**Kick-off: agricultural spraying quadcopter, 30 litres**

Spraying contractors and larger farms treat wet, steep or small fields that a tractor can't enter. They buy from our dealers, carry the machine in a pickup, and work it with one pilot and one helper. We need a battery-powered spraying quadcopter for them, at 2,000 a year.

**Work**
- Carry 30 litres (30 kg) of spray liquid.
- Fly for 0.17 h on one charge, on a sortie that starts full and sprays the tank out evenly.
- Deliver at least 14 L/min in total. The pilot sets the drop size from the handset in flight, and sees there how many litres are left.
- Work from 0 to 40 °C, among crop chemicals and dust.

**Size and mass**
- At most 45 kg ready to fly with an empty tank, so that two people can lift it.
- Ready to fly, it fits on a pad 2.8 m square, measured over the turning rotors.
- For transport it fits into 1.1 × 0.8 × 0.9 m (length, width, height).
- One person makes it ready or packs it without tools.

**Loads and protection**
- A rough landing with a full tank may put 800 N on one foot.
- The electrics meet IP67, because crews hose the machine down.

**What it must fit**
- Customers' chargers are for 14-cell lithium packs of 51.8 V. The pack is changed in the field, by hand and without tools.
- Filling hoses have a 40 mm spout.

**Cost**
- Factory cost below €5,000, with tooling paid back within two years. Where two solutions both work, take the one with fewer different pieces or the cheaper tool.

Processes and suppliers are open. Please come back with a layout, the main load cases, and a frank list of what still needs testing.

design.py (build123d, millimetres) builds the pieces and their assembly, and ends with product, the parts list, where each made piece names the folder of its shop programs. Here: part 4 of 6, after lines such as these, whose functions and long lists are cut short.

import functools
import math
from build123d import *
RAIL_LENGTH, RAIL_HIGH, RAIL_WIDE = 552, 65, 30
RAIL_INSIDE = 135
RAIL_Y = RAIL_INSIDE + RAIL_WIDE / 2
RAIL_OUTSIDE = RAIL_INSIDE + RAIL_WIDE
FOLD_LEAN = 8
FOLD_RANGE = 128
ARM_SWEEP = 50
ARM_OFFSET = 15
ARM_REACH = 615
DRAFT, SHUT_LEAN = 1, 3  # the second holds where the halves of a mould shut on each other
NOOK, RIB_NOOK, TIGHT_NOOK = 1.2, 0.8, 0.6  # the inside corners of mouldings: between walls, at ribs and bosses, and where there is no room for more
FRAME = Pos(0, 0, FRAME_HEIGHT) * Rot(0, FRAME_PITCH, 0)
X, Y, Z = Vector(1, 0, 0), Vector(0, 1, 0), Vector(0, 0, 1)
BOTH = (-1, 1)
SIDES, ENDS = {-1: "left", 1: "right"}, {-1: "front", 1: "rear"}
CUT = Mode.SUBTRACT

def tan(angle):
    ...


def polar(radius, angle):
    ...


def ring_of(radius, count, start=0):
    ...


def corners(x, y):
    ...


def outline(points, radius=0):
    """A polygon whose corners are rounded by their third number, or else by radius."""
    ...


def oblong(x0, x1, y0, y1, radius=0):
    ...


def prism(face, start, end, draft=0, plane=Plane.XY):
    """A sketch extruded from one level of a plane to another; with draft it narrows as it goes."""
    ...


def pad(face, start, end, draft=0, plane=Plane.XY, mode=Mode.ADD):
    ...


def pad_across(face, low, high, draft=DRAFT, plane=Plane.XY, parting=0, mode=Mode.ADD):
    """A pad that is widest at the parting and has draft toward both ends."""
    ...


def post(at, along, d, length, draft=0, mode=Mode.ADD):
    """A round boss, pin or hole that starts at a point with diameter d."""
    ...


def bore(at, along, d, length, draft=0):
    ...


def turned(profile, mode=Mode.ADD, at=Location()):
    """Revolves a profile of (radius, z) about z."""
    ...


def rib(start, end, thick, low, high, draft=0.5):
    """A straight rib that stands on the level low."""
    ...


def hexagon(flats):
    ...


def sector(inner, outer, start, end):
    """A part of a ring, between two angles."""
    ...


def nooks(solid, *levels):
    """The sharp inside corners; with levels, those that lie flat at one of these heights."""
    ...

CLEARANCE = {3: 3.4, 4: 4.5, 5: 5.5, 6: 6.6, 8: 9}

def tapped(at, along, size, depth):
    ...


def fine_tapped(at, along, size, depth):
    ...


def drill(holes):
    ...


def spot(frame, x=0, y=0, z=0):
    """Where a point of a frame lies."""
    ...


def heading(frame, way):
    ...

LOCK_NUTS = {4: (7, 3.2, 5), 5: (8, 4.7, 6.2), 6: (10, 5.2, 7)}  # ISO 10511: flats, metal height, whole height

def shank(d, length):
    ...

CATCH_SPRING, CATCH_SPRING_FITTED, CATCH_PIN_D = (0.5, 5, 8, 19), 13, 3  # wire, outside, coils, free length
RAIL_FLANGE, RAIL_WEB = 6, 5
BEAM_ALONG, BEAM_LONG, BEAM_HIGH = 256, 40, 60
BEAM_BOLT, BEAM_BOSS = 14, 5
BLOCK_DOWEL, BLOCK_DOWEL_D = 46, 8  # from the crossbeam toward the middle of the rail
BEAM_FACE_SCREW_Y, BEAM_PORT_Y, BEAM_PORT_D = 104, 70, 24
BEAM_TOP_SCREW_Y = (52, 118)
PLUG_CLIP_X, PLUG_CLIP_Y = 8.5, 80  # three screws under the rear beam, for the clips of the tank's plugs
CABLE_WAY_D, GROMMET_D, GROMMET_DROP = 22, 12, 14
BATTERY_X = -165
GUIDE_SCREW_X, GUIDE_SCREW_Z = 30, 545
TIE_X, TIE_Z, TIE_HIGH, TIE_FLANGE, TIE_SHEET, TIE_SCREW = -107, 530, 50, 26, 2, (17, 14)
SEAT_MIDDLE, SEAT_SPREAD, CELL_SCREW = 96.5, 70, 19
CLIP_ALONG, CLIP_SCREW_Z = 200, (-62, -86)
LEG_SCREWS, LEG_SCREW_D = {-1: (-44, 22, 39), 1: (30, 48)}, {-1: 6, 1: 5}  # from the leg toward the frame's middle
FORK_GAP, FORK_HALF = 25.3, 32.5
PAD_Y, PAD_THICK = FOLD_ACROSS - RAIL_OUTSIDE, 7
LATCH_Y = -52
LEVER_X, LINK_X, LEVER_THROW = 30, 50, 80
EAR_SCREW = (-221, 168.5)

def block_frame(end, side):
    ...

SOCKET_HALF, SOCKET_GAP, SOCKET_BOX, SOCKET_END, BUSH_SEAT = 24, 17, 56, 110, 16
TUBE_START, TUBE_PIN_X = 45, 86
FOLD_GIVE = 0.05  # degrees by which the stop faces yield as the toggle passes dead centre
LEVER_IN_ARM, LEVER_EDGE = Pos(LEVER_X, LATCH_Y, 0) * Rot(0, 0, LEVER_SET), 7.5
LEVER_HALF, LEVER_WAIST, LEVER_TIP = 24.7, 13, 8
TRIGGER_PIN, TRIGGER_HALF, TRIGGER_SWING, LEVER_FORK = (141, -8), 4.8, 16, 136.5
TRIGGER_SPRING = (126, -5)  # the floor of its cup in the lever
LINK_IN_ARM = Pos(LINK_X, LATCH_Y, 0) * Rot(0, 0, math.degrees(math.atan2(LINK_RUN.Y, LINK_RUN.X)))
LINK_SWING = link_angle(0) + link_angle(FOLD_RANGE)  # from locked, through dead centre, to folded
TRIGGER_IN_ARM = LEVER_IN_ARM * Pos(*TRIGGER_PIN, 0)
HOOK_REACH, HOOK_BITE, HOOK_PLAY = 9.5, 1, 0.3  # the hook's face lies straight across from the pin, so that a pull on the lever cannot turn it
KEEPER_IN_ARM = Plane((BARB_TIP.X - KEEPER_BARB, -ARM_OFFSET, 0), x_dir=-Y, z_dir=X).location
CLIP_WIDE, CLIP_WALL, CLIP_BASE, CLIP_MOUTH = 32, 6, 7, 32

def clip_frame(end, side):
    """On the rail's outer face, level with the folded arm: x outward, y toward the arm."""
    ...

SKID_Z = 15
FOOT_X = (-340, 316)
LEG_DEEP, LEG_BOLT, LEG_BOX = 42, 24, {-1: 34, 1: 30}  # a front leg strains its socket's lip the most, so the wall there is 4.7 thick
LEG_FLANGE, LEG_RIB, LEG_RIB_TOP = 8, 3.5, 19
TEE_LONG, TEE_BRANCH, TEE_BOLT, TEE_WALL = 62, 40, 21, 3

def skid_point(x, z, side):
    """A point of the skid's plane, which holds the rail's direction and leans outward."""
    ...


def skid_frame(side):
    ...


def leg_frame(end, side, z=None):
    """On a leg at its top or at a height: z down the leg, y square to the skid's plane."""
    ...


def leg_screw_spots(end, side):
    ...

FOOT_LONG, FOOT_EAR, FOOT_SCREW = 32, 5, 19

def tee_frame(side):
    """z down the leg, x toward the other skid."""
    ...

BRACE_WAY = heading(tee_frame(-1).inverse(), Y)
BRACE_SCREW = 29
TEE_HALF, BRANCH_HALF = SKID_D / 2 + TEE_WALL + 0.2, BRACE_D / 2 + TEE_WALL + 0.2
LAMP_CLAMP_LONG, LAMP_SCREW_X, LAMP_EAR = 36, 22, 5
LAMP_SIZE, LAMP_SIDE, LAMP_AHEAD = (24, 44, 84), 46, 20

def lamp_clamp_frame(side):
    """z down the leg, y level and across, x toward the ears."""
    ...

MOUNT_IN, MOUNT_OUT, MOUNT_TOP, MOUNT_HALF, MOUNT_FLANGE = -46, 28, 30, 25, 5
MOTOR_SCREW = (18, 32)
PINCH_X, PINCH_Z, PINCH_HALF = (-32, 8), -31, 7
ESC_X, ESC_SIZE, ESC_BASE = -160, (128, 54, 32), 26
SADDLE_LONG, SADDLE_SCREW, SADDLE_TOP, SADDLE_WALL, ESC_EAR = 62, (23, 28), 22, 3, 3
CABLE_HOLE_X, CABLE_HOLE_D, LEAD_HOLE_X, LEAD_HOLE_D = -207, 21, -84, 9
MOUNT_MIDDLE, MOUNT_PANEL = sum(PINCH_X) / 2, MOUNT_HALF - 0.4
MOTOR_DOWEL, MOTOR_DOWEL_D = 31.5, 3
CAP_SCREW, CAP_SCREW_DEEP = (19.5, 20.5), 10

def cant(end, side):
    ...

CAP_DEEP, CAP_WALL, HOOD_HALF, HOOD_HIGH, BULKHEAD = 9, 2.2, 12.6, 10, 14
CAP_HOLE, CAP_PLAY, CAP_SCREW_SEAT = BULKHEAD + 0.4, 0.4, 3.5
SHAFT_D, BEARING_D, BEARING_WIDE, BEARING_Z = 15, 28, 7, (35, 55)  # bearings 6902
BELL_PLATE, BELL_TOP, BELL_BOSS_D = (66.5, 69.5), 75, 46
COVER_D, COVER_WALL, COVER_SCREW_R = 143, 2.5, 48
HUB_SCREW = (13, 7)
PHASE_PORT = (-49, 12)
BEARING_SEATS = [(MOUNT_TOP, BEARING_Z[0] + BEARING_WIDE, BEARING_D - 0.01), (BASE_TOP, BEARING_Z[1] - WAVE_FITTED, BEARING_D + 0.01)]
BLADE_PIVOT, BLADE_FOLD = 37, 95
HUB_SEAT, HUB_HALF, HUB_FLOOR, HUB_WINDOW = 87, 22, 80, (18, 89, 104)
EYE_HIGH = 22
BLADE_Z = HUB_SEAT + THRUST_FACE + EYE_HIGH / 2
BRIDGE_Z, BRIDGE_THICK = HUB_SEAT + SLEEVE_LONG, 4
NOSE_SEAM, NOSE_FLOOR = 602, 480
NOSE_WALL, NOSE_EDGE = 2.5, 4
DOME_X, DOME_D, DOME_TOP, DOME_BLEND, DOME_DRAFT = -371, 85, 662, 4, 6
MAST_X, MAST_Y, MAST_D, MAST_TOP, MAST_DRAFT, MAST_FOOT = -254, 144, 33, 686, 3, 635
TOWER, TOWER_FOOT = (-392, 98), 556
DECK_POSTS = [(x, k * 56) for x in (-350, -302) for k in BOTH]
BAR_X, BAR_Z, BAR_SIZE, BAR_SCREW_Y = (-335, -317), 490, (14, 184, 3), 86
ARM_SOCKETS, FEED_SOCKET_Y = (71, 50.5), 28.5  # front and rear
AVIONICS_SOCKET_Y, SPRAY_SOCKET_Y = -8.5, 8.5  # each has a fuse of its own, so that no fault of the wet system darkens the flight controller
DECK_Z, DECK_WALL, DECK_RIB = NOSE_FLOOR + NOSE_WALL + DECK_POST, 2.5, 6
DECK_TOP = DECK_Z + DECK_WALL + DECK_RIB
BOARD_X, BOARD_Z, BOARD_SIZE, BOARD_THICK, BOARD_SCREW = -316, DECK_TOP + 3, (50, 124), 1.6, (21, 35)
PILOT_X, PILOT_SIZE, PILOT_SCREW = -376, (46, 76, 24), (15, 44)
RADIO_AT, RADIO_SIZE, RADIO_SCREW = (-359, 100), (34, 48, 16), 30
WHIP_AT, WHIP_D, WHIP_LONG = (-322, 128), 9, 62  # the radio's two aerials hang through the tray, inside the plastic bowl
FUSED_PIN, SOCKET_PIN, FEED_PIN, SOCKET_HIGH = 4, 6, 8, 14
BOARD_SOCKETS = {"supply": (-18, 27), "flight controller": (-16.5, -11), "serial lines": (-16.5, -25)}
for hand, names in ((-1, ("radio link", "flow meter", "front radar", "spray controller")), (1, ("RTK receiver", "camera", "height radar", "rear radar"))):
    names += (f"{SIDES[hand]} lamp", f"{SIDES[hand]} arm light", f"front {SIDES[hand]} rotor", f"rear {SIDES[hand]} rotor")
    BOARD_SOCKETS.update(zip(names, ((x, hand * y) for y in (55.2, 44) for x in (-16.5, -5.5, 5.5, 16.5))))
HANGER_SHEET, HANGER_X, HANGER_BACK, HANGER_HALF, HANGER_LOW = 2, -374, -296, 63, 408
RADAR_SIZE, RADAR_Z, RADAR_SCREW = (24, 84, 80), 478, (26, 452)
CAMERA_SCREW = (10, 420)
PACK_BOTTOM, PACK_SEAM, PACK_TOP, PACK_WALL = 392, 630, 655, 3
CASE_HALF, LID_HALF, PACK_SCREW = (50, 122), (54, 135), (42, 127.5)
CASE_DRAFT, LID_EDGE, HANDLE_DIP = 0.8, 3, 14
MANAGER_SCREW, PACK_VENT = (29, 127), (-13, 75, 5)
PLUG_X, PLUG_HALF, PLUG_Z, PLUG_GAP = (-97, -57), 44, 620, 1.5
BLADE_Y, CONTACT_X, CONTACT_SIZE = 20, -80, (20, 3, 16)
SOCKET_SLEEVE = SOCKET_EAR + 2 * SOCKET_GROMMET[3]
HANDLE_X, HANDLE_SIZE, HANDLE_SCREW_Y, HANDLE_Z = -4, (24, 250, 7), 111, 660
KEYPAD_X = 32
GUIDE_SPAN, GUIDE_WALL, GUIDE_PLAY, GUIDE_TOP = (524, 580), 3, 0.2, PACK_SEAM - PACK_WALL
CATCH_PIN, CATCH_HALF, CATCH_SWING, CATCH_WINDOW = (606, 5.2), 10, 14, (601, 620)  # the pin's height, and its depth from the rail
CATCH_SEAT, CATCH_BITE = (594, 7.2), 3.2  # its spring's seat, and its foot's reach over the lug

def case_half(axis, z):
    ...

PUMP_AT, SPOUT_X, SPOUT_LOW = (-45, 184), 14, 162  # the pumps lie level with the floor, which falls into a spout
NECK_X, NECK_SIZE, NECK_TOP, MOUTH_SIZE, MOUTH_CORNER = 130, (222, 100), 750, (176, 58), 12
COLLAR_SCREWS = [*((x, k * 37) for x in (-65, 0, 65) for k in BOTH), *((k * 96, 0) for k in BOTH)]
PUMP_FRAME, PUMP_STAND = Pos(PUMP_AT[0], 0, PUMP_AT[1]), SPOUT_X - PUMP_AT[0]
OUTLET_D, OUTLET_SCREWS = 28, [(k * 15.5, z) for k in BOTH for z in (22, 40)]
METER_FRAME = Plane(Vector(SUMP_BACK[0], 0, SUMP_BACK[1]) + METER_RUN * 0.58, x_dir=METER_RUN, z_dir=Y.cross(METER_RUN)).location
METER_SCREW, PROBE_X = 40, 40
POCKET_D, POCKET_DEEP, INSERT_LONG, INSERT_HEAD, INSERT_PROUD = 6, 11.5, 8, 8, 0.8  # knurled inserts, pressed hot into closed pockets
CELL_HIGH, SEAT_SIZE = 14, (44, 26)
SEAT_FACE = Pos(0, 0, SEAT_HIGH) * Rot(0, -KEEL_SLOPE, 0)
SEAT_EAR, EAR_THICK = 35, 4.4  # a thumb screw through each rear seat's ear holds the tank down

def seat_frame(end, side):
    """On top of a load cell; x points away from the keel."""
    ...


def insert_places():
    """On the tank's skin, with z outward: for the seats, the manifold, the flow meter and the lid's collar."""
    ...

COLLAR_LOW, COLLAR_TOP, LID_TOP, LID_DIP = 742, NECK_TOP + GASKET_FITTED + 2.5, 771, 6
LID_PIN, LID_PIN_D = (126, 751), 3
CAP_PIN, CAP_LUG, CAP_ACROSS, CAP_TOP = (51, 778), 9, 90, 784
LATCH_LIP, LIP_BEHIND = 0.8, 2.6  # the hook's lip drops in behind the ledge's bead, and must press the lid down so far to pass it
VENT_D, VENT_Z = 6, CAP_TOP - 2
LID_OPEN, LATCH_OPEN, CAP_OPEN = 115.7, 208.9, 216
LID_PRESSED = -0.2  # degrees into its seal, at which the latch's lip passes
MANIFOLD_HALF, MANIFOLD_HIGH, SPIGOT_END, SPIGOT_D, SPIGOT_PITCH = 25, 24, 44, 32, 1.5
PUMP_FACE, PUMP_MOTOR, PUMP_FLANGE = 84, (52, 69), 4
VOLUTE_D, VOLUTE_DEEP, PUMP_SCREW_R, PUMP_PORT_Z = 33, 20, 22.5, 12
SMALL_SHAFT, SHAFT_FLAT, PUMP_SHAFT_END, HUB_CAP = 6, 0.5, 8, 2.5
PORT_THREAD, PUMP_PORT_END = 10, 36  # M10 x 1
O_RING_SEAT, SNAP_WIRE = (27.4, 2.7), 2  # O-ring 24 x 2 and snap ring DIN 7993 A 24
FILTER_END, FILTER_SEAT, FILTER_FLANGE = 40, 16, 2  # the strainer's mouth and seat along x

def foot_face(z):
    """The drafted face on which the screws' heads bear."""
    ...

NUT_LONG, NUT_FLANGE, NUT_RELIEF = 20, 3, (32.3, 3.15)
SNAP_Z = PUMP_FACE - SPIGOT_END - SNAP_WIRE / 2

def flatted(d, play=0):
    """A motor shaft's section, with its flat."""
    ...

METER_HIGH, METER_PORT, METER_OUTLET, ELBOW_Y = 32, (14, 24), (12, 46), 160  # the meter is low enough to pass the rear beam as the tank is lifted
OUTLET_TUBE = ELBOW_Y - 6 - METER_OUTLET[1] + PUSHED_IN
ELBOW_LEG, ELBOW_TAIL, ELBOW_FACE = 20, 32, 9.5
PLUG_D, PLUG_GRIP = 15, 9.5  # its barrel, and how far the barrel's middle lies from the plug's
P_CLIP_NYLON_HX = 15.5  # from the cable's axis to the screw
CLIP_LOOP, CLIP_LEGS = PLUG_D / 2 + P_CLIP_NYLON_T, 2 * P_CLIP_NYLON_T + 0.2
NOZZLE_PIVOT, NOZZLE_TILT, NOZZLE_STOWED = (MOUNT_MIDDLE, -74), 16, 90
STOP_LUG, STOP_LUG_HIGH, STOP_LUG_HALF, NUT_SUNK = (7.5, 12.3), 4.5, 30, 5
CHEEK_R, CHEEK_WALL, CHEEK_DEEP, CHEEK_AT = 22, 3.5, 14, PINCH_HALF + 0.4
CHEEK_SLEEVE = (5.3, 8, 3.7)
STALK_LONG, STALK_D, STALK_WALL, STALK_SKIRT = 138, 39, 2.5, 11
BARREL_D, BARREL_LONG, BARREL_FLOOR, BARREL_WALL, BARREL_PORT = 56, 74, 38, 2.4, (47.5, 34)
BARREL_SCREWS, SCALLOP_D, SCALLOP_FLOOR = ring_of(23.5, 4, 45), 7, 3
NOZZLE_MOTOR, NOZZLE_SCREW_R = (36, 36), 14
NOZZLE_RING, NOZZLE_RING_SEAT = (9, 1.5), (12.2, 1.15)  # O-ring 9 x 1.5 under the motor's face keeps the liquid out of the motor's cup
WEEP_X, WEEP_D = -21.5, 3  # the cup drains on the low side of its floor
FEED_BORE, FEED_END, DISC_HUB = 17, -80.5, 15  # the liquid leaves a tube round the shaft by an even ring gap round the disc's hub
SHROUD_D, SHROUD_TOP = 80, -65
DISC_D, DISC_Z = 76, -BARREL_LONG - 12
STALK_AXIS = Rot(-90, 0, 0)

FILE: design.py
def make_nozzle_cheek():
    """y is up, and z points away from the stalk. Its lug runs between the stalk's stops, and its boss holds the wing screw's nut."""
    spread, up = (PINCH_X[1] - PINCH_X[0]) / 2, PINCH_Z - NOZZLE_PIVOT[1]
    half = [(spread + 12, up + 5.5, 2), (spread + 12, up - 12, 8), (CHEEK_R, 8, 8), (CHEEK_R - 1, -CHEEK_R, 19)]
    face = outline([*half, *((-x, y, r) for x, y, r in reversed(half))])
    with BuildPart() as cheek:
        pad(face, 0, CHEEK_DEEP, DRAFT)
        pad(offset(outline([(spread + 12, up + 12, 4), *half[1:], *((-x, y, r) for x, y, r in reversed(half[1:])), (-spread - 12, up + 12, 4)]), -2.8, mode=Mode.PRIVATE).face(), CHEEK_DEEP, CHEEK_WALL, DRAFT, mode=CUT)
        post((0, 0, CHEEK_WALL), Z, 17, CHEEK_DEEP - CHEEK_WALL, DRAFT)
        pad(sector(*STOP_LUG, -90 - STOP_LUG_HALF, -90 + STOP_LUG_HALF), 0, -STOP_LUG_HIGH, DRAFT)
        for angle in (0, 90, 180, 270):
            rib(polar(7, angle), polar(up + 3 if angle == 90 else CHEEK_R - 1.5, angle), 2.2, CHEEK_WALL, CHEEK_DEEP - 1)
        pad(sector(CHEEK_R - 3.2, CHEEK_R - 0.8, 0, 180), CHEEK_WALL, CHEEK_DEEP, DRAFT)
        bore((0, 0, CHEEK_DEEP), -Z, CLEARANCE[6] + 0.2, CHEEK_DEEP, 0.6)
        pad(hexagon(LOCK_NUTS[6][0] + 0.35), CHEEK_DEEP, CHEEK_DEEP - NUT_SUNK, 0.6, mode=CUT)
        for k in BOTH:
            bore((k * spread, up, 0), Z, CHEEK_SLEEVE[1] + 0.1, CHEEK_WALL)
    return cheek.part


def scallops(more=0):
    """The hollows for the barrel's screws; they open the way in which the mould does."""
    r, low = SCALLOP_D / 2 + more, SCALLOP_FLOOR if not more else -1
    return [prism(oblong(x - r, x + r, *sorted((z - math.copysign(r, z), 3 * z)), r - 0.1), STALK_LONG - 40, STALK_LONG - low, 0.6, Plane.XZ) for x, z in BARREL_SCREWS]


def stalk_core():
    r, foot = STALK_D / 2 - STALK_WALL, BARREL_D / 2 - STALK_WALL
    with BuildPart() as core:
        turned([(0, -CHEEK_R - 6), (r - 4.2, -CHEEK_R - 6), (r - 0.9, -CHEEK_R - 13), (r, 21 - STALK_LONG), (foot - 0.1, STALK_SKIRT - 1 - STALK_LONG), (foot + 0.1, -STALK_LONG), (0, -STALK_LONG)], at=STALK_AXIS)
        add(scallops(STALK_WALL), mode=CUT)
        for x, z in BARREL_SCREWS:
            post((x, SCALLOP_FLOOR - STALK_LONG, z), -Y, CLEARANCE[3], SCALLOP_FLOOR)
        post((0, -STALK_LONG, 0), -Y, BARREL_D + 12, 40)
    return core.part


def make_nozzle_stalk():
    """y is up the stalk, and z lies along its pivot."""
    r = STALK_D / 2
    with BuildPart() as stalk:
        turned([(0, -CHEEK_R - 3), (r - 4.5, -CHEEK_R - 3, 2), (r - 0.9, -CHEEK_R - 12, 8), (r, 22 - STALK_LONG, 6), (BARREL_D / 2, STALK_SKIRT - STALK_LONG, 3), (BARREL_D / 2, -STALK_LONG), (0, -STALK_LONG)], at=STALK_AXIS)
        add(scallops(), mode=CUT)
        pad_across(outline([(20, 18, 16), (-20, 18, 16), (-12, -CHEEK_R - 4), (12, -CHEEK_R - 4)]), -CHEEK_AT, CHEEK_AT)
        for k in BOTH:
            with BuildPart(mode=CUT):
                pad(outline([(16, 14.5, 12.5), (-16, 14.5, 12.5), (-9, -CHEEK_R - 2, 2), (9, -CHEEK_R - 2, 2)]), k * CHEEK_AT, k * 1.8, 2)
                bore((0, 0, 0), k * Z, 13.5, CHEEK_AT, 2)
                for face, way in ((STOP_LUG_HALF - NOZZLE_TILT, 1), (-STOP_LUG_HALF - NOZZLE_STOWED, -1)):
                    pad(sector(5, 15, *sorted((face - 90 + way * 0.1, face - 90 + way * 18))), k * 1.8, k * CHEEK_AT, DRAFT, mode=CUT)
            bore((0, 0, k * CHEEK_AT), -k * Z, CLEARANCE[6], CHEEK_AT, DRAFT)
        add(stalk_core(), mode=CUT)
        bore((0, -CHEEK_R - 14, r + 1), -Z, 7, 12)
        fillet([edge for edge in nooks(stalk.part) if abs(abs(edge.center().Z) - 1.8) < 0.01 or -CHEEK_R - 7 < edge.center().Y < -CHEEK_R - 2.5], RIB_NOOK)
    return stalk.part


def barrel_port_core():
    """It ends on the core of the feed tube."""
    return Solid.make_cone(3.85, 3.85 + 70 * tan(0.55), 70, Plane((5, 0, -BARREL_PORT[0]), z_dir=X))


def nozzle_barrel_casting():
    """The motor's heat, 25 W at most, passes through its floor to the liquid in the feed tube and to the rotor's wash."""
    (port, out), roof, r = BARREL_PORT, -BARREL_FLOOR - 3, SHROUD_D / 2
    with BuildPart() as barrel:
        post((0, 0, 0), -Z, BARREL_D, BARREL_LONG, 0.6)
        turned([(20, SHROUD_TOP + 1.5), (r, SHROUD_TOP, 1.5), (r - 0.15, -BARREL_LONG), (r - 2.2, -BARREL_LONG), (r - 2.5, SHROUD_TOP - 2.4), (20, SHROUD_TOP - 1.1)])
        pad(oblong(-r - 2, 0.5 - r, -10, 10), -BARREL_LONG, SHROUD_TOP + 1, 0.55, mode=CUT)  # a land for the gate
        post((0, 0, -port), X, PORT_THREAD + 6.6, out, 0.6)
        with BuildPart(mode=CUT):
            post((0, 0, 0), -Z, BARREL_D - 2 * BARREL_WALL, BARREL_FLOOR, DRAFT)
            for x, y in BARREL_SCREWS:
                pad(oblong(-4.3, 10, -4.3, 4.3, 4), -BARREL_FLOOR, 0, DRAFT, Plane((x, y, 0), x_dir=(x, y, 0), z_dir=Z), CUT)
        bore((0, 0, -BARREL_LONG), Z, BARREL_D - 2 * BARREL_WALL - 1, BARREL_LONG + roof, DRAFT)
        post((0, 0, roof), -Z, FEED_BORE + 4.2, roof - FEED_END, 0.6)
        pad(outline([(-6.6, roof), (6.6, roof), (6.3, -port - 6.3, 6), (-6.3, -port - 6.3, 6)]), 0, BARREL_D / 2 - 2, plane=Plane.YZ)
        bore((0, 0, FEED_END), Z, FEED_BORE, roof - FEED_END, 0.6)
        pad(oblong(FEED_BORE / 2 - 1, BARREL_D / 2 - 3.6, -5.2, 5.2, 1.5), -BARREL_FLOOR, -BARREL_FLOOR - 2.7, 1, mode=CUT)
        for y, wide in ((0, SMALL_SHAFT + 2), (-NOZZLE_SCREW_R, CLEARANCE[3]), (NOZZLE_SCREW_R, CLEARANCE[3])):
            bore((0, y, -BARREL_FLOOR), -Z, wide, 3)
        bore((0, 0, -BARREL_FLOOR), -Z, *NOZZLE_RING_SEAT, 5)
        bore((WEEP_X, 0, -BARREL_FLOOR), -Z, WEEP_D, 3, 5)
        add(barrel_port_core(), mode=CUT)
    return barrel.part


def barrel_holes():
    z, out = BARREL_PORT
    return [fine_tapped((out, 0, -z), -X, PORT_THREAD, 13), *(tapped((x, y, 0), -Z, 3, 8) for x, y in BARREL_SCREWS)]


def make_nozzle_barrel():
    with BuildPart() as barrel:
        add(nozzle_barrel_casting())
        drill(barrel_holes())
    return barrel.part


def nozzle_motor_holes():
    return [tapped((0, k * NOZZLE_SCREW_R, 0), -Z, 3, 7) for k in BOTH]


def make_spray_disc():
    """Liquid is fed round its hub, runs out between the ribs and breaks up on the ring of teeth."""
    r = DISC_D / 2
    with BuildPart() as dish:
        post((0, 0, 0), Z, DISC_D, 2.5, DRAFT)
        post((0, 0, 2.5), Z, DISC_HUB, 7, DRAFT)
        for k in range(12):
            rib(polar(12, 30 * k), polar(r - 7, 30 * k), 1.5, 2.5, 6)
        tooth = prism(oblong(r - 2.6, r - 0.4, -2.3, 2.3), 2.5, 10, DRAFT)
        add([tooth.rotate(Axis.Z, 10 * k) for k in range(36)])
        pad(flatted(SMALL_SHAFT, 0.1), 9.5, HUB_CAP, mode=CUT)
        bore((0, 0, 0), Z, CLEARANCE[3], HUB_CAP)
    return dish.part


def make_wing_screw():
    with BuildPart() as knob:
        turned([*shank(6, 45), (3, 0), (16, 0), (16, 3), (9, 6), (0, 6)])
        pad(oblong(-4, 4, -17, 17, 3), 3, 14, 4)
    return knob.part


# ---------------------------------------------------------------- where each copy goes, in the order of assembly
COPIES, BODIES, JOINS, JOINTS, STOPS, LOOPS, SPRINGS, DRIVES = {}, {"frame": []}, [], [], [], [], [], []
STEPS = [[]]
WORLD = Location()
CORNERS = [(end, side) for end in BOTH for side in BOTH]


def copy_of(piece, place, body="frame"):
    COPIES.setdefault(piece, []).append(place)
    name = f"{piece}-{len(COPIES[piece])}"
    BODIES.setdefault(body, []).append(name)
    return name


def step(names, way, travel, **more):
    STEPS[-1].append({"put": names, "from": way.normalized(), "travel": travel, **more})
    return names


def fit(piece, frame, way=Z, travel=150, body="frame", at=WORLD, **more):
    """One copy, which comes along a direction of its frame."""
    return step([copy_of(piece, frame * at, body)], heading(frame, way), travel, **more)[0]


def fasten(piece, frame, spots, way, body="frame", travel=None):
    """Screws, nuts, pins or washers, each with its z along way."""
    names = [copy_of(piece, frame * Plane(Vector(at), z_dir=way).location, body) for at in spots]
    size = piece.rpartition("x")[2]
    return step(names, heading(frame, way), travel or (float(size) if size.replace(".", "").isdigit() else 8) + 4)


def bolt(screw, nut, frame, spots, way, grip, body="frame"):
    names = fasten(screw, frame, spots, way, body)
    fasten(nut, frame, [Vector(at) - way * grip for at in spots], -way, body, 14)
    return names


def join(a, b, how):
    JOINS.append([a, b, how])


def begin():
    STEPS.append([])


def bring(group, way, travel, last=None):
    """Ends a group that was built aside, and puts it in place; last is a short move that seats it, measured from its place."""
    steps = STEPS.pop()
    STEPS[-1].append({"group": group, "steps": steps})
    if last:
        STEPS[-1].append({"put": [f"@{group}"], "path": [last, way.normalized() * travel]})
    else:
        step([f"@{group}"], way, travel)


def hinge(name, on, moves, frame, **more):
    JOINTS.append({"name": name, "type": "hinge", "on": on, "moves": moves, "at": spot(frame), "axis": heading(frame, Z), **more})


def fold_frame(end, side):
    """On the hinge pin: x along the open arm, and z such that the arm folds about it."""
    sweep_x, sweep_y = polar(1, ARM_SWEEP)
    tilt = Pos(spot(block_frame(end, side))) * Rot(0, -FOLD_LEAN, 0)
    return tilt * Plane((0, 0, 0), x_dir=(end * sweep_x, side * sweep_y, 0), z_dir=end * side * Z).location


def tube_frame(end, side):
    return fold_frame(end, side) * Pos(ARM_REACH, -ARM_OFFSET, 0) * Rot(0 if end == side else 180, 0, 0)


def motor_frame(end, side):
    return tube_frame(end, side) * Rot(cant(end, side), 0, 0)


def nozzle_frame(side):
    """On the stalk's pivot, z up the stalk."""
    return motor_frame(1, side) * Pos(NOZZLE_PIVOT[0], 0, NOZZLE_PIVOT[1]) * Rot(0, -NOZZLE_TILT, 0)


def barrel_frame(side):
    return nozzle_frame(side) * Pos(0, 0, -STALK_LONG)


def pump_frame(side):
    return Plane((PUMP_AT[0], side * PUMP_FACE, PUMP_AT[1]), x_dir=(1, 0, -0.25), z_dir=-side * Y).location


def build_catch(guide, holder):
    name, pin, seat = "battery catch", guide * Pos(0, *CATCH_PIN), guide * Pos(0, CATCH_SEAT[0], CATCH_SEAT[1] - CATCH_SPRING_FITTED)
    spring = fit("Catch spring", seat, Z, 20)
    catch = fit("Battery catch", pin, Z, 30, name)
    join(fasten("Pin 3x42", pin, [(-21, 0, 0)], X)[0], holder, "press")
    hinge(name, "frame", name, pin * Plane.YZ.location, range=[0, CATCH_SWING])
    SPRINGS.append({"copy": spring, "from": ["frame", spot(seat)], "to": [name, spot(seat, z=CATCH_SPRING_FITTED)]})
    STOPS.extend({"joint": name, "at": at, "between": [catch, holder]} for at in (0, CATCH_SWING))


def build_frame():
    for end in BOTH:
        beam = fit("Crossbeam", FRAME * Pos(end * BEAM_ALONG, 0, 0) * Rot(0, 0, 180 if end > 0 else 0))
        for name in fasten("Beam bush", FRAME, [(end * (BEAM_ALONG + BEAM_LONG / 2), k * BEAM_PORT_Y, 0) for k in BOTH], end * X):
            join(name, beam, "press")
    for side in BOTH:
        begin()
        rail = fit(f"Rail {SIDES[side]}", FRAME * Pos(0, side * RAIL_Y, 0))
        for name in fasten("Rail bush", FRAME, [(end * BEAM_ALONG, side * RAIL_INSIDE, 0) for end in BOTH], -side * Y):
            join(name, rail, "press")
        for name in fasten("Grommet", FRAME, [(SEAT_MIDDLE + k * SEAT_SPREAD, side * RAIL_INSIDE, RAIL_HIGH / 2 - GROMMET_DROP) for k in BOTH], -side * Y):
            join(name, rail, "snap")
        bring(f"{SIDES[side]} rail", side * Y, 150)
        for end in BOTH:
            ring = [(end * BEAM_ALONG + u, w) for u, w in corners(BEAM_BOLT, BEAM_BOLT)]
            fit("Rail filler", FRAME * Pos(end * BEAM_ALONG, side * RAIL_Y, 0) * Rot(0, 0, 180 if end < 0 else 0), X, 50)
            block = fit(f"Hinge block {SIDES[side]}", block_frame(end, side), side * Y)
            join(fasten("Block bush", FRAME, [(end * BEAM_ALONG, side * (RAIL_OUTSIDE + PAD_THICK), 0)], side * Y)[0], block, "press")
            fasten("Screw M5x50", FRAME, [(u, side * (RAIL_OUTSIDE + PAD_THICK), w) for u, w in ring], side * Y)
            join(fasten("Dowel 8x12", FRAME, [(end * (BEAM_ALONG - BLOCK_DOWEL), side * (RAIL_OUTSIDE - RAIL_WEB), 0)], side * Y)[0], block, "press")
    fit("Bay tie", Pos(TIE_X, 0, TIE_Z))
    for side in BOTH:
        fasten("Button screw M4x6", WORLD, [(TIE_X + TIE_SCREW[0], side * (RAIL_INSIDE - TIE_SHEET), TIE_Z + k * TIE_SCREW[1]) for k in BOTH], -side * Y)
        guide = Plane((BATTERY_X, side * RAIL_INSIDE, 0), x_dir=side * X, z_dir=-side * Y).location
        begin()
        holder = fit("Battery guide", guide)
        if side < 0:
            build_catch(guide, holder)
        bring(f"{SIDES[side]} guide", Z + X / 10, 150)
        fasten("Button screw M4x8", guide, [(k * GUIDE_SCREW_X, GUIDE_SCREW_Z, GUIDE_WALL) for k in BOTH], Z, travel=50)
        for end in BOTH:
            fit("Arm clip", clip_frame(end, side), X)
            fasten("Button screw M5x12", clip_frame(end, side), [(CLIP_BASE, z, 0) for z in CLIP_SCREW_Z], X)
            cell = seat_frame(end, side) * Pos(0, 0, -CELL_HIGH)
            fit("Load cell", cell)
            fasten("Button screw M4x10", cell, [(k * CELL_SCREW, 0, 4) for k in BOTH], Z)
            fit("Tank seat", seat_frame(end, side))
            fasten("Screw M5x12", cell, [(0, 0, CELL_HIGH + 4)], Z, travel=40)

def build_skid(side):
    begin()
    skid = fit("Skid", skid_frame(side))
    for x in FOOT_X:
        foot = Plane(skid_point(x, SKID_Z, side), x_dir=Z.cross(heading(skid_frame(side), X)), z_dir=heading(skid_frame(side), X)).location
        STEPS[-1].append({"put": [name := copy_of("Foot", foot)], "along": skid})
        join(name, skid, "clamp")
        bolt("Button screw M4x16", "Lock nut M4", foot, [(side * FOOT_EAR, FOOT_SCREW, 0)], side * X, 2 * FOOT_EAR)
    tee = tee_frame(side)
    fit("Brace tee", tee, -Z, 290)
    bolt("Screw M4x35", "Lock nut M4", tee, [(-TEE_HALF, 0, -TEE_BOLT)], -X, 2 * TEE_HALF)
    clamp = lamp_clamp_frame(side)
    join(fit("Lamp clamp", clamp, -Z, 320), skid, "clamp")
    out = Y * math.copysign(1, heading(clamp, Y).Y * side)
    fit("Lamp", lamp_frame(side), -side * Y, 80, at=Rot(180 if side > 0 else 0, 0, 0))
    fasten("Screw M5x18", clamp, [X * LAMP_SCREW_X + out * LAMP_EAR], out)
    for end in BOTH:
        leg = leg_frame(end, side)
        fit(f"Leg socket {ENDS[end]} {SIDES[side]}", leg, -Z, 60)
        grip = LEG_BOX[end] - 2 * (LEG_BOLT + 42) * tan(0.6)
        bolt(f"Button screw M4x{40 if end < 0 else 35}", "Lock nut M4", leg, [(0, side * grip / 2, LEG_BOLT)], side * Y, grip)
    bring(f"{SIDES[side]} skid", side * Y, 250)


def lamp_frame(side):
    clamp = lamp_clamp_frame(side)
    across = heading(clamp, Y) * math.copysign(1, heading(clamp, Y).Y)
    return Plane(spot(clamp, LAMP_SCREW_X) - across * (side * (LAMP_EAR + LAMP_SIDE)), x_dir=across.cross(Z), z_dir=Z).location


def build_landing_gear():
    begin()
    build_skid(-1)
    across = heading(tee_frame(-1), Y)
    middle = spot(tee_frame(-1))
    fit("Brace", Plane((middle.X, 0, middle.Z), x_dir=across.cross(Y), z_dir=Y).location, Z, 60)
    build_skid(1)
    for side in BOTH:
        bolt("Screw M4x30", "Lock nut M4", tee_frame(side), [BRACE_WAY * BRACE_SCREW + Y * (side * BRANCH_HALF)], side * Y, 2 * BRANCH_HALF)
    down = heading(FRAME, -Z)
    bring("landing gear", down, 150)
    for end in BOTH:
        fasten(f"Screw M{LEG_SCREW_D[end]}x{LEG_FLANGE + RAIL_FLANGE}", WORLD, [p + down * LEG_FLANGE for side in BOTH for p in leg_screw_spots(end, side)[-2:]], down, travel=70)
    ahead = [copy_of(f"Screw M{LEG_SCREW_D[-1]}x{LEG_FLANGE + RAIL_FLANGE}", Plane(leg_screw_spots(-1, side)[0] + down * LEG_FLANGE, z_dir=down).location) for side in BOTH]
    STEPS[-1].append({"put": ahead, "path": [down * 40, heading(FRAME, -X) * 120]})


def build_motor(at, where, arm, rotor):
    begin()
    base = fit("Motor base", at, body=arm)
    join(fit("Phase sleeve", at * Pos(PHASE_PORT[0], 0, MOUNT_TOP), -Z, 20, arm), base, "press")
    lower, inner = step([copy_of("Bearing outer ring", at * Pos(0, 0, BEARING_Z[0]), arm), copy_of("Bearing inner ring", at * Pos(0, 0, BEARING_Z[0]), rotor)], heading(at, -Z), 40)
    join(lower, base, "press")
    fit("Bearing spacer", at * Pos(0, 0, BEARING_Z[0] + BEARING_WIDE), Z, 30, rotor)  # it passes the force that presses the shaft in to an anvil under the lower ring
    fit("Wave washer", at * Pos(0, 0, BEARING_SEATS[1][1]), Z, 20, arm)
    inner_rings = [inner, step([copy_of("Bearing outer ring", at * Pos(0, 0, BEARING_Z[1]), arm), copy_of("Bearing inner ring", at * Pos(0, 0, BEARING_Z[1]), rotor)], heading(at, Z), 40)[1]]
    core, _ = step([copy_of("Stator core", at, arm), copy_of("Stator winding", at, arm)], heading(at, Z), 40)
    join(core, base, "glue")
    begin()
    bell = fit("Motor bell", at, body=rotor)
    shaft = fit("Motor shaft", at, Z, 60, rotor)
    ring = fit("Magnet ring", at, -Z, 50, rotor)
    join(shaft, bell, "press")
    join(ring, bell, "glue")
    for inner in inner_rings:
        join(inner, shaft, "press")
    bring(f"{where} bell", heading(at, Z), 60)
    join(fit("Circlip", at * Pos(0, 0, BEARING_Z[0] - 1), -Z, 20, rotor), shaft, "snap")
    fit("Motor cover", at, Z, 30, rotor)
    fasten("Sunk screw M3x8", at, [(x, y, BELL_TOP) for x, y in ring_of(COVER_SCREW_R, 2)], Z, rotor)
    bring(f"{where} motor", heading(at, Z), 60)
    fasten("Screw M5x16", at, [(x, y, MOUNT_TOP - MOUNT_FLANGE) for x, y in corners(*MOTOR_SCREW)], -Z, arm)
    hinge(f"{where} rotor", arm, rotor, at)
    DRIVES.append({"joint": f"{where} rotor", "by": [core, ring], "rated": 7, "peak": 14, "speed": 23400, "brake": False})


def build_propeller(end, side):
    where = f"{ENDS[end]} {SIDES[side]}"
    rotor, at = f"{where} rotor", motor_frame(end, side) * Rot(0, 0, 90)
    hub = fit("Blade hub", at, Z, 50, rotor)
    fasten("Screw M5x12", at, [(x, y, HUB_FLOOR) for x, y in corners(*HUB_SCREW)], Z, rotor, 40)
    for number, turn in enumerate((0, 180), 1):
        pivot, name = at * Rot(0, 0, turn) * Pos(BLADE_PIVOT, 0, 0), f"{where} blade {number}"
        fit("Blade sleeve", pivot * Pos(0, 0, HUB_SEAT), Z, 30, rotor)
        blade = fit("Blade clockwise" if end == side else "Blade anticlockwise", pivot * Pos(0, 0, BLADE_Z), Z, 60, name)
        washer = fit("Friction washer", pivot * Pos(0, 0, BLADE_Z + EYE_HIGH / 2), Z, 30, rotor)
        fit("Blade spring", pivot * Pos(0, 0, BRIDGE_Z), Z, 30, rotor)
        hinge(name, rotor, name, pivot * Pos(0, 0, BLADE_Z), range=[-BLADE_FOLD, BLADE_FOLD], holds_by=[washer, blade])
        STOPS.extend({"joint": name, "at": k * BLADE_FOLD, "between": [blade, hub]} for k in BOTH)
    fit("Blade bridge", at * Pos(0, 0, BRIDGE_Z), Z, 30, rotor)
    fasten("Screw M8x40", at, [(k * BLADE_PIVOT, 0, BRIDGE_Z + BRIDGE_THICK) for k in BOTH], Z, rotor)


def build_nozzle(side, arm):
    mount, stalk, barrel = motor_frame(1, side), nozzle_frame(side), barrel_frame(side)
    nozzle, name = f"{SIDES[side]} nozzle", f"{SIDES[side]} spray disc"
    near, far = (mount * Plane((NOZZLE_PIVOT[0], k * CHEEK_AT, NOZZLE_PIVOT[1]), x_dir=-k * X, z_dir=k * Y).location for k in (-side, side))
    cheek = fit("Nozzle cheek", far, Z, 50, arm)
    begin()
    fit("Nozzle barrel", barrel, body=nozzle)
    fit("Nozzle O-ring", barrel * Pos(0, 0, -BARREL_FLOOR - NOZZLE_RING_SEAT[1] / 2), Z, 60, nozzle)
    motor = barrel * Pos(0, 0, -BARREL_FLOOR) * Rot(0, 180, 0)
    case, shaft = step([copy_of("Nozzle motor", motor, nozzle), copy_of("Nozzle motor rotor", motor, name)], heading(barrel, Z), 80)
    fasten("Screw M3x8", barrel, [(0, k * NOZZLE_SCREW_R, -BARREL_FLOOR - 3) for k in BOTH], -Z, nozzle, 30)
    fit("Spray disc", barrel * Pos(0, 0, DISC_Z) * Rot(0, 0, 180), -Z, 30, name)
    fasten("Button screw M3x8", barrel, [(0, 0, DISC_Z)], -Z, name)
    rod = fit("Nozzle stalk", stalk, Z, 40, nozzle, Rot(90, 0, 0))
    fasten("Screw M3x10", barrel, [(x, y, SCALLOP_FLOOR) for x, y in BARREL_SCREWS], Z, nozzle)
    fit("Nozzle elbow", barrel * Pos(BARREL_PORT[1] + ELBOW_FACE, 0, -BARREL_PORT[0]), X, 30, nozzle)
    bring(nozzle, heading(near, Z), 80)
    fit("Nozzle cheek", near, Z, 50, arm)
    for k in BOTH:  # the pinch screws' load passes the cheeks through steel sleeves
        fasten("Cheek sleeve", mount, [(x, k * (CHEEK_AT + CHEEK_WALL - CHEEK_SLEEVE[2]), PINCH_Z) for x in PINCH_X], k * Y, arm, 20)
        fasten("Washer M5", mount, [(x, k * (CHEEK_AT + CHEEK_WALL), PINCH_Z) for x in PINCH_X], k * Y, arm, 20)
    bolt("Screw M5x35", "Lock nut M5", mount, [(x, CHEEK_AT + CHEEK_WALL + 1, PINCH_Z) for x in PINCH_X], Y, 2 * (CHEEK_AT + CHEEK_WALL + 1), arm)
    fit("Lock nut M6", far * Pos(0, 0, CHEEK_DEEP - NUT_SUNK), Z, 20, arm)
    fasten("Wing screw", near, [(0, 0, CHEEK_DEEP)], Z, arm, 70)
    fit("Check valve", valve_frame(side), X, 40, nozzle)
    hinge(nozzle, arm, nozzle, stalk * Rot(90, 0, 0), range=[0, NOZZLE_STOWED - NOZZLE_TILT], holds_by=[cheek, rod])
    STOPS.extend({"joint": nozzle, "at": at - NOZZLE_TILT, "between": [rod, cheek]} for at in (NOZZLE_TILT, NOZZLE_STOWED))
    hinge(name, nozzle, name, barrel)
    DRIVES.append({"joint": name, "by": [case, shaft], "rated": 0.1, "peak": 0.15, "speed": 72000, "brake": False})


def valve_frame(side):
    return nozzle_frame(side) * Pos(BARREL_PORT[1] + 11, 0, -92)


def stowed_blades(where):
    return {f"{where} blade {number}": turn * (BLADE_FOLD - 3) for number, turn in ((1, 1), (2, -1))}


def build_arm(end, side):
    where = f"{ENDS[end]} {SIDES[side]}"
    arm, lever, link, trigger = (f"{where} {body}" for body in ("arm", "latch lever", "latch link", "trigger"))
    fold, mount_at = fold_frame(end, side), motor_frame(end, side)
    up = end * side * Z
    begin()
    socket = fit("Arm socket", fold, body=arm)
    for k in BOTH:
        join(fasten("Hinge bush", fold, [(0, 0, k * SOCKET_HALF)], k * Z, arm, 20)[0], socket, "press")
    fit("Hinge roller", fold * Pos(0, 0, -SOCKET_GAP), -X, 40, arm)
    tube = fit(f"Arm tube {where}", mount_at, X, 90, arm)
    join(tube, socket, "glue")
    join(fasten("Dowel 5x50", fold, [(TUBE_PIN_X, 25 - ARM_OFFSET, 0)], -Y, arm)[0], socket, "press")
    keeper = fit("Lever keeper", fold, X, ARM_REACH, arm, KEEPER_IN_ARM)
    join(keeper, tube, "glue")
    join(fit("Arm grommet", mount_at * Pos(CABLE_HOLE_X, 0, 0), Z, 30, arm), tube, "snap")
    if end > 0:
        join(fit("Lead grommet", mount_at * Pos(LEAD_HOLE_X, 0, 0) * Rot(180, 0, 0), Z, 30, arm), tube, "snap")
    begin()
    mount = fit("Motor mount", mount_at, body=arm)
    for dowel in fasten("Dowel 3x10", mount_at, [(0, k * MOTOR_DOWEL, MOUNT_TOP - MOUNT_FLANGE) for k in BOTH], Z, arm):
        join(dowel, mount, "press")
    bring(f"{where} mount", heading(mount_at, X), 90)
    join(mount, tube, "clamp")
    for k in BOTH:
        join(fasten("Dowel 5x10", mount_at, [(MOUNT_MIDDLE, k * (MOUNT_PANEL - 10), 0)], k * Y, arm)[0], mount, "press")
    cap_at = mount_at * Plane.YZ.offset(MOUNT_OUT).location
    begin()
    fit("Mount cap", cap_at, body=arm)
    if end < 0:
        fit("Arm light", cap_at * Pos(0, 0, CAP_DEEP), Z, 30, arm)
    else:
        fit("Arm elbow", mount_at * Pos(MOUNT_OUT + CAP_DEEP + ELBOW_FACE, 0, 0) * Rot(180, 0, 0), X, 30, arm)
    fasten("Bulkhead nut", cap_at, [(0, 0, CAP_DEEP - CAP_WALL)], -Z, arm, 25)
    bring(f"{where} cap", heading(cap_at, Z), 30)
    fasten("Button screw M4x12", cap_at, [(k * CAP_SCREW[0], CAP_SCREW[1], CAP_SCREW_SEAT) for k in BOTH], Z, arm, 30)
    if end < 0:
        bolt("Screw M5x22", "Lock nut M5", mount_at, [(x, PINCH_HALF + 0.2, PINCH_Z) for x in PINCH_X], Y, 2 * PINCH_HALF + 0.4, arm)
    esc_at = mount_at * Pos(ESC_X, 0, 0)
    fit("Speed controller", esc_at, Z, 60, arm)
    saddle = fit("Saddle", esc_at, -Z, 50, arm)
    fasten("Tapping screw 3.5x13", esc_at, [(x, y, ESC_BASE) for x, y in corners(*SADDLE_SCREW)], Z, arm, 45)
    join(saddle, tube, "clamp")
    build_motor(mount_at, where, arm, f"{where} rotor")
    if end > 0:
        build_nozzle(side, arm)
    rod = fit("Latch link", fold * LINK_IN_ARM, -Y, 30, link)
    join(fasten("Dowel 5x18", fold, [(LINK_X, LATCH_Y, -9)], Z, arm)[0], socket, "press")
    bring(arm, heading(fold, X), 120)
    begin()
    handle = fit("Latch lever", fold * LEVER_IN_ARM, body=lever)
    seat = fold * LEVER_IN_ARM * Plane((*TRIGGER_SPRING, 0), z_dir=-Y).location
    spring = fit("Catch spring", seat, Z, 20, lever)
    hook = fit("Latch trigger", fold * TRIGGER_IN_ARM, X, 30, trigger)
    join(fasten("Dowel 3x16", fold * TRIGGER_IN_ARM, [(0, 0, -LEVER_TIP)], Z, lever)[0], handle, "press")
    bring(lever, heading(fold * LEVER_IN_ARM, (1, -1, 0)), 60, heading(fold, (2 * HOOK_BITE, -HOOK_PLAY / 2, 0)))
    join(fasten("Dowel 5x26", fold * LEVER_IN_ARM, [(LEVER_THROW, 0, -LEVER_WAIST)], Z, lever)[0], handle, "press")
    pins = [Vector(x, y, 0) for x, y in ((0, 0), (LEVER_X, LATCH_Y))]
    fasten("Hinge pin", fold, [p + up * FORK_HALF for p in pins], up, travel=85)
    fasten("Flange nut M6", fold, [p - up * FORK_HALF for p in pins], -up, travel=16)
    number = 1 if end < 0 else 2
    released = {**stowed_blades(where), trigger: TRIGGER_SWING}
    hinge(f"{where} fold", "frame", arm, fold, range=[-FOLD_GIVE, FOLD_RANGE], after=released, holds_by=[hook, keeper])
    hinge(trigger, lever, trigger, fold * TRIGGER_IN_ARM * Rot(180, 0, 0), range=[0, TRIGGER_SWING])
    SPRINGS.append({"copy": spring, "from": [lever, spot(seat)], "to": [trigger, spot(seat, z=CATCH_SPRING_FITTED)]})
    STOPS.extend({"joint": trigger, "at": at, "between": [hook, handle]} for at in (0, TRIGGER_SWING))
    hinge(f"{where} latch", "frame", lever, fold * LEVER_IN_ARM)
    hinge(f"{where} link", lever, link, fold * LEVER_IN_ARM * Pos(LEVER_THROW, 0, 0), range=[-LINK_SWING, 0], after=released)
    LOOPS.append({"between": [link, arm], "at": spot(fold, LINK_X, LATCH_Y), "axis": heading(fold, Z)})
    clip = f"Arm clip-{number + side + 1}"
    STOPS.extend([{"joint": f"{where} fold", "at": -FOLD_GIVE, "between": [socket, f"Hinge block {SIDES[side]}-{number}"]}, {"joint": f"{where} fold", "at": FOLD_RANGE, "between": [tube, clip]}])


def build_nose():
    face = -BEAM_ALONG - BEAM_LONG / 2
    bowl = fit("Nose bowl", WORLD, heading(FRAME, -X), 120)
    fasten("Button screw M5x12", FRAME, [(face - NOSE_WALL, y, w) for y, w in corners(BEAM_FACE_SCREW_Y, BEAM_BOLT)], -X)
    top = BAR_Z + BAR_SIZE[2]
    begin()
    bars = [fit("Bus bar", Pos(x, 0, BAR_Z)) for x in BAR_X]
    sockets = [fasten(piece, WORLD, [(sum(BAR_X) / 2, y, top) for y in places], Z) for piece, places in (
        ("Power socket", [k * y for y in ARM_SOCKETS for k in BOTH]), ("Feed socket", [k * FEED_SOCKET_Y for k in BOTH]), ("Avionics socket", [AVIONICS_SOCKET_Y]), ("Spray socket", [SPRAY_SOCKET_Y]))]
    for socket in sum(sockets, []):
        for bar in bars:
            join(socket, bar, "solder")
    bring("power bus", Z, 150)
    fasten("Tapping screw 2.9x9.5", WORLD, [(x, k * BAR_SCREW_Y, top) for x in BAR_X for k in BOTH], Z)
    STEPS[-1].append({"put": [resin := copy_of("Potting", WORLD)], "in_place": "poured"})
    join(resin, bowl, "glue")
    fit("Sensor hanger", WORLD, -Z, 90)
    fit("Front radar", Pos(HANGER_X, 0, RADAR_Z), -X, 80)
    step([copy_of(piece, Pos(HANGER_X, 0, CAMERA_SCREW[1])) for piece in ("Camera", "Camera visor")], -X, 80)
    fasten("Button screw M4x8", WORLD, [(HANGER_X + HANGER_SHEET, k * y, z) for y, z in (RADAR_SCREW, CAMERA_SCREW) for k in BOTH], X)
    fit("Height radar", Pos(0, 0, NOSE_FLOOR - HANGER_SHEET), -Z, 90)
    fasten("Tray standoff", WORLD, [(x, y, NOSE_FLOOR + NOSE_WALL) for x, y in DECK_POSTS], Z, travel=140)
    fasten("Screw M4x16", WORLD, [(x, y, NOSE_FLOOR - HANGER_SHEET - 3) for x, y in DECK_POSTS], -Z)
    tray = fit("Nose tray", WORLD)
    for aerial in fasten("Radio aerial", WORLD, [(WHIP_AT[0], k * WHIP_AT[1], DECK_Z + DECK_WALL) for k in BOTH], Z, travel=80):
        join(aerial, tray, "snap")
    fasten("Button screw M4x10", WORLD, [(x, y, DECK_Z + DECK_WALL) for x, y in DECK_POSTS], Z)
    fit("Flight controller", Pos(PILOT_X, 0, DECK_TOP))
    spots = [(PILOT_X + x, y, DECK_TOP + 2.5) for x, y in corners(*PILOT_SCREW)]
    for k, piece in zip(BOTH, ("Radio link", "RTK receiver")):
        fit(piece, Pos(RADIO_AT[0], k * RADIO_AT[1], DECK_TOP))
        spots += [(RADIO_AT[0], k * RADIO_AT[1] + j * RADIO_SCREW, DECK_TOP + 2.5) for j in BOTH]
    fasten("Tapping screw 2.9x9.5", WORLD, spots, Z)
    begin()
    board = fit("Hub board", Pos(BOARD_X, 0, BOARD_Z))
    STEPS[-1].append({"put": [resin := copy_of("Board potting", Pos(BOARD_X, 0, BOARD_Z))], "in_place": "poured"})
    join(resin, board, "glue")
    bring("hub board", Z, 150)
    fasten("Tapping screw 2.9x9.5", WORLD, [(BOARD_X + x, y, BOARD_Z + BOARD_THICK) for x, y in corners(*BOARD_SCREW)], Z)
    ears = [Vector(-BEAM_ALONG, k * BEAM_TOP_SCREW_Y[0], BEAM_HIGH / 2) for k in BOTH]
    begin()
    socket = fit("Battery socket", Pos(BATTERY_X, 0, 0))
    join(fit("Socket seal", Pos(BATTERY_X + CONTACT_X, 0, PLUG_Z - PLUG_GAP), Z, 40), socket, "glue")
    for grommet in fasten("Socket grommet", FRAME, ears, Z, travel=40):
        join(grommet, socket, "snap")
    fasten("Socket sleeve", FRAME, ears, Z, travel=40)
    bring("battery socket", Z, 100)
    fasten("Screw M4x12", FRAME, [at + Z * (SOCKET_SLEEVE + 1) for at in ears], Z)
    begin()
    cover = fit("Nose cover", WORLD)
    join(fit("Satellite aerial", Pos(DOME_X, 0, DOME_TOP - NOSE_WALL), -Z, 70), cover, "glue")
    for k in BOTH:
        join(fit("RTK aerial", Pos(MAST_X, k * MAST_Y, MAST_TOP - NOSE_WALL), -Z, 100), cover, "glue")
    bring("nose cover", Z, 120)
    fasten("Screw M4x12", WORLD, [(EAR_SCREW[0], k * EAR_SCREW[1], NOSE_SEAM + 2) for k in BOTH], Z, travel=40)
    fasten("Tapping screw 3.5x13", WORLD, [(TOWER[0], k * TOWER[1], NOSE_SEAM - 3) for k in BOTH], -Z, travel=100)


def build_tail():
    top = FRAME * Pos(BEAM_ALONG, 0, BEAM_HIGH / 2)
    fit("Spray controller", top)
    fasten("Button screw M4x8", top, [(0, k * BEAM_TOP_SCREW_Y[0], 2.5) for k in BOTH], Z)
    back = FRAME * Pos(BEAM_ALONG + BEAM_LONG / 2, 0, 0)
    fit("Rear radar", back, X, 60)
    fasten("Button screw M5x12", back, [(3, k * BEAM_FACE_SCREW_Y, -BEAM_BOLT) for k in BOTH], X)
    fit("Tail cover", FRAME)
    fasten("Screw M4x10", top, [(0, k * BEAM_TOP_SCREW_Y[1], 4) for k in BOTH], Z, travel=40)


PLUG_FRAME = Plane((66, -148, 356), x_dir=Y, z_dir=(1, 0, -0.38)).location
TANK_LEADS = {-1: 3, 0: 4, 1: 5}  # the spray controller's sockets for the left pump, the level probe and the right pump


def tail_clip(place):
    """Under the rear beam, behind the radar's back: x toward the clip's screw, y downward."""
    at = (BEAM_ALONG - PLUG_CLIP_X + P_CLIP_NYLON_HX, place * PLUG_CLIP_Y, -BEAM_HIGH / 2 - CLIP_LOOP)
    return FRAME * Plane(at, x_dir=-X, z_dir=-Y).location


def tail_plug(place):
    """z runs toward the tank's half."""
    return tail_clip(place) * Rot(180 if place >= 0 else 0, 0, 0) * Pos(0, 0, PLUG_GRIP)


def build_tank():
    for place in TANK_LEADS:  # so that the tank's pumps and probe unplug without tools
        begin()
        plug = fit("Cable plug", tail_plug(place))
        clip = tail_clip(place) * Pos(0, -CLIP_LOOP, 0) * Rot(-90, 0, 0)
        join(fit("Plug clip", clip, -Y if place >= 0 else Y, 30), plug, "clamp")
        bring(f"plug {TANK_LEADS[place]}", heading(FRAME, -Z), 30)
        fasten("Washer M5", clip, [(P_CLIP_NYLON_HX, 0, CLIP_LEGS)], Z, travel=20)
        fasten("Button screw M5x8", clip, [(P_CLIP_NYLON_HX, 0, CLIP_LEGS + 1)], Z, travel=20)
    ears = [seat_frame(1, side) * SEAT_FACE for side in BOTH]
    begin()
    tank = fit("Tank", WORLD)
    for place in insert_places():
        join(tank, fit("Tank insert", place, Z, 20), "press")
    join(fasten("Outlet grommet", PUMP_FRAME, [(PUMP_STAND, 0, 0)], -X, travel=20)[0], tank, "snap")
    bring("tank", Z, 500)
    for number in range(1, 5):
        join(tank, f"Tank seat-{number}", "rests")
    for ear in ears:
        fasten("Thumb screw", ear, [(SEAT_EAR, 0, -INSERT_PROUD - EAR_THICK)], -Z, travel=14)
    manifold = fit("Pump manifold", PUMP_FRAME, -X, 60)
    fasten("Button screw M4x12", PUMP_FRAME, [(foot_face(z), y, z) for y, z in OUTLET_SCREWS], -X, travel=100)
    mouth_at = PUMP_FRAME * Plane((-FILTER_END, 0, 0), x_dir=Z, z_dir=X).location
    fit("Inlet O-ring", mouth_at * Pos(0, 0, O_RING_SEAT[1] / 2), -Z, 30)
    fit("Strainer", mouth_at, -Z, 70)
    fit("Union nut", mouth_at * Pos(0, 0, NUT_LONG - NUT_FLANGE - FILTER_FLANGE) * Rot(180, 0, 0), Z, 40)
    for side in BOTH:
        at, name = pump_frame(side), f"{SIDES[side]} pump"
        fit("Inlet O-ring", at * Pos(0, 0, PUMP_FACE - SPIGOT_END + O_RING_SEAT[1] - 1), -Z, 30)
        begin()
        case, shaft = step([copy_of("Pump motor", at), copy_of("Pump motor rotor", at, name)], Z, 50)
        fit("Impeller", at, Z, 30, name)
        fasten("Button screw M3x8", at, [(0, 0, PUMP_SHAFT_END + HUB_CAP)], Z, name)
        fit("Pump O-ring", at * Pos(0, 0, -0.575), Z, 30)
        head = fit("Pump head", at, Z, 40)
        fasten("Screw M3x10", at, [(x, y, PUMP_FLANGE) for x, y in ring_of(PUMP_SCREW_R, 3, 60)], Z)
        fit("Hose fitting", at * Plane((PUMP_PORT_END, 0, PUMP_PORT_Z), z_dir=X).location, Z, 20)
        fit("Union nut", at * Pos(0, 0, SNAP_Z - 0.9 + NUT_LONG - NUT_FLANGE) * Rot(180, 0, 0), -Z, 40)
        join(fit("Snap ring", at * Pos(0, 0, SNAP_Z), Z, 30), head, "snap")
        bring(name, side * Y, 60)
        join(head, manifold, "press")  # a taper seat, which the union nut draws tight
        hinge(name, "frame", name, at)
        DRIVES.append({"joint": name, "by": [case, shaft], "rated": 0.1, "peak": 0.2, "speed": 60000, "brake": False})
    meter = fit("Flow meter", METER_FRAME * Pos(0, 0, INSERT_PROUD), Z, 50)
    fasten("Button screw M4x10", METER_FRAME, [(0, k * METER_SCREW, INSERT_PROUD + 3) for k in BOTH], Z)
    for side in BOTH:  # the collets of the push-in ports hold each tube
        join(tube := fasten("Outlet tube", elbow_frame(side), [X * (-6 - OUTLET_TUBE)], X, travel=20)[0], meter, "press")
        join(fit("Hose elbow", elbow_frame(side), X, ELBOW_TAIL), tube, "press")
    join(grommet := fit("Probe grommet", METER_FRAME * Pos(PROBE_X, 0, 0), Z, 20), tank, "snap")
    join(fit("Level probe", METER_FRAME * Pos(PROBE_X, 0, 0), Z, 30), grommet, "snap")
    fit("Cable plug", PLUG_FRAME, -X, 40)
    neck = Pos(NECK_X, 0, 0)
    fit("Lid gasket", neck * Pos(0, 0, NECK_TOP))
    collar = fit("Lid collar", neck)
    fasten("Flange screw M4x10", neck, [(x, y, COLLAR_TOP) for x, y in COLLAR_SCREWS], Z)
    join(fit("Fill screen", neck * Pos(0, 0, COLLAR_TOP)), collar, "rests")
    join(seal := fit("Lid seal", neck * Pos(0, 0, COLLAR_TOP)), collar, "press")
    lid = fit("Lid", neck, body="lid")
    join(fasten("Pin 3x52", neck, [(-LID_PIN[0], -26, LID_PIN[1])], Y)[0], collar, "press")
    STEPS[-1].append({"put": [latch := copy_of("Lid latch", neck * Pos(LID_PIN[0], 0, LID_PIN[1]), "lid latch")], "path": [Z * 2 * LATCH_LIP, X * 40]})
    join(fasten("Pin 3x78", neck, [(LID_PIN[0], -39, LID_PIN[1])], Y)[0], collar, "press")
    begin()
    cap = fit("Filler cap", neck, body="filler cap")
    join(fit("Vent valve", neck * Pos(0, 0, VENT_Z), -Z, 20, "filler cap"), cap, "snap")
    bring("filler cap", Z, 40)
    join(fasten("Pin 3x26", neck, [(-13, *CAP_PIN)], X, "lid")[0], lid, "press")
    hinge("lid latch", "frame", "lid latch", neck * Plane((LID_PIN[0], 0, LID_PIN[1]), z_dir=Y).location, range=[0, LATCH_OPEN], after={"lid": LID_PRESSED}, holds_by=[latch, lid])
    hinge("lid", "frame", "lid", neck * Plane((-LID_PIN[0], 0, LID_PIN[1]), z_dir=-Y).location, range=[LID_PRESSED, LID_OPEN], after={"lid latch": 90}, holds_by=[latch, lid])
    hinge("filler cap", "lid", "filler cap", neck * Plane((0, *CAP_PIN), z_dir=-X).location, range=[0, CAP_OPEN], holds_by=[cap, lid])
    ends = [("lid latch", 0, latch, lid), ("lid latch", LATCH_OPEN, latch, collar), ("lid", LID_PRESSED, lid, seal), ("lid", LID_OPEN, lid, collar), ("filler cap", 0, cap, lid), ("filler cap", CAP_OPEN, cap, lid)]
    STOPS.extend({"joint": joint, "at": at, "between": between} for joint, at, *between in ends)


def elbow_frame(side):
    at = spot(METER_FRAME, METER_OUTLET[0], 0, METER_PORT[1] + INSERT_PROUD)
    return Plane(at + Y * (side * ELBOW_Y), x_dir=side * Y, z_dir=(0.35, 0, 1)).location

def build_battery():
    at, body = Pos(BATTERY_X, 0, 0), "battery"
    floor = PACK_BOTTOM + PACK_WALL
    begin()
    case = fit("Battery case", at, body=body)
    begin()
    cells = fit("Cell stack", at * Pos(0, 0, floor), body=body)
    for turn in (0, 180):
        wall = at * Rot(0, 0, turn) * Pos(0, PACK_WALL - case_half(1, floor + 3), floor + 6) * Rot(CASE_DRAFT, 0, 0)
        join(fit("Cell pad", wall, -Y, 30, body), cells, "glue")
    bring("cells", Z, 260)
    join(cells, case, "glue")
    join(fit("Battery manager", at * Pos(0, 0, PACK_SEAM), Z, 60, body), cells, "solder")
    fasten("Tapping screw 2.9x9.5", at, [(x, y, PACK_SEAM + 2) for x, y in corners(*MANAGER_SCREW)], Z, body)
    join(fit("Battery plug", at, Z, 50, body), case, "glue")
    begin()
    lid = fit("Battery lid", at, body=body)
    fit("Battery handle", at * Pos(HANDLE_X, 0, HANDLE_Z), Z, 30, body)
    fasten("Button screw M4x10", at, [(HANDLE_X, k * HANDLE_SCREW_Y, HANDLE_Z - PACK_WALL) for k in BOTH], -Z, body, 40)
    join(fit("Battery keypad", at * Pos(KEYPAD_X, 0, PACK_TOP), Z, 20, body), lid, "glue")
    join(fit("Vent patch", at * Pos(*PACK_VENT[:2], PACK_TOP - HANDLE_DIP - PACK_WALL), -Z, 20, body), lid, "glue")
    bring("battery lid", Z, 60)  # on a bead of sealant
    fasten("Tapping screw 3.5x13", at, [(x, y, PACK_SEAM + PACK_WALL) for x, y in corners(*PACK_SCREW)], Z, body, 50)
    bring("battery", Z, 320)  # the lug's ramp pushes the catch back
    JOINTS.append({"name": "battery lift", "type": "slide", "on": "frame", "moves": body, "at": spot(at, z=PACK_SEAM), "axis": Z, "range": [0, 260], "comes_out": True, "after": {"battery catch": CATCH_SWING}, "holds_by": "hand"})
    STOPS.append({"joint": "battery lift", "at": 0, "between": [case, "Battery guide-1"]})


def build():
    build_frame()
    build_landing_gear()
    for corner in CORNERS:
        build_arm(*corner)
    build_nose()
    build_tail()
    build_tank()
    for corner in CORNERS:
        build_propeller(*corner)
    build_battery()


def placed(piece, shape):
    return [place * shape for place in COPIES[piece]]


# ---------------------------------------------------------------- cables and hoses
RED, BLACK, PALE = "#b02020 plastic", "black rubber", "#e6e6f0 plastic"
POWER_D, BATTERY_WIRE_D, SPRAY_WIRE_D, PHASE_D, SIGNAL_D, THIN_D, COAX_D = 6, 10, 4, 4.5, 4, 3, 2
SLACK_START, SLACK_WAVE, SLACK_SWING = 100, 92, 12  # three waves in each arm give the 40 mm that a lead winds onto the roller as the arm folds
CABLES = []


def way(frame, *points, body="frame"):
    """Points of a cable in a frame; three more numbers give its direction there."""
    return [(body, spot(frame, *p[:3]), heading(frame, p[3:]) if len(p) > 3 else None) for p in points]


def back(points):
    return [(body, at, along and -along) for body, at, along in reversed(points)]


def cable(d, finish, *parts):
    points = [point for part in parts for point in part]
    chords = [(b[1] - a[1]).normalized() for a, b in zip(points, points[1:])]
    between = [chords[0], *(a + b for a, b in zip(chords, chords[1:])), chords[-1]]
    CABLES.append({"d": d, "finish": finish, "through": [[body, at, (along or mean).normalized()] for (body, at, along), mean in zip(points, between)]})


def from_bus(bar, y):
    z = BAR_Z + BAR_SIZE[2] + SOCKET_HIGH
    return way(WORLD, (BAR_X[bar], y, z - 6, 0, 0, 1), (BAR_X[bar], y, z + 1, 0, 0, 1))


def from_board(name):
    x, y = BOARD_SOCKETS[name]
    return way(WORLD, (BOARD_X + x, y, BOARD_Z + BOARD_THICK, 0, 0, 1), (BOARD_X + x, y, BOARD_Z + 12, 0, 0, 1))
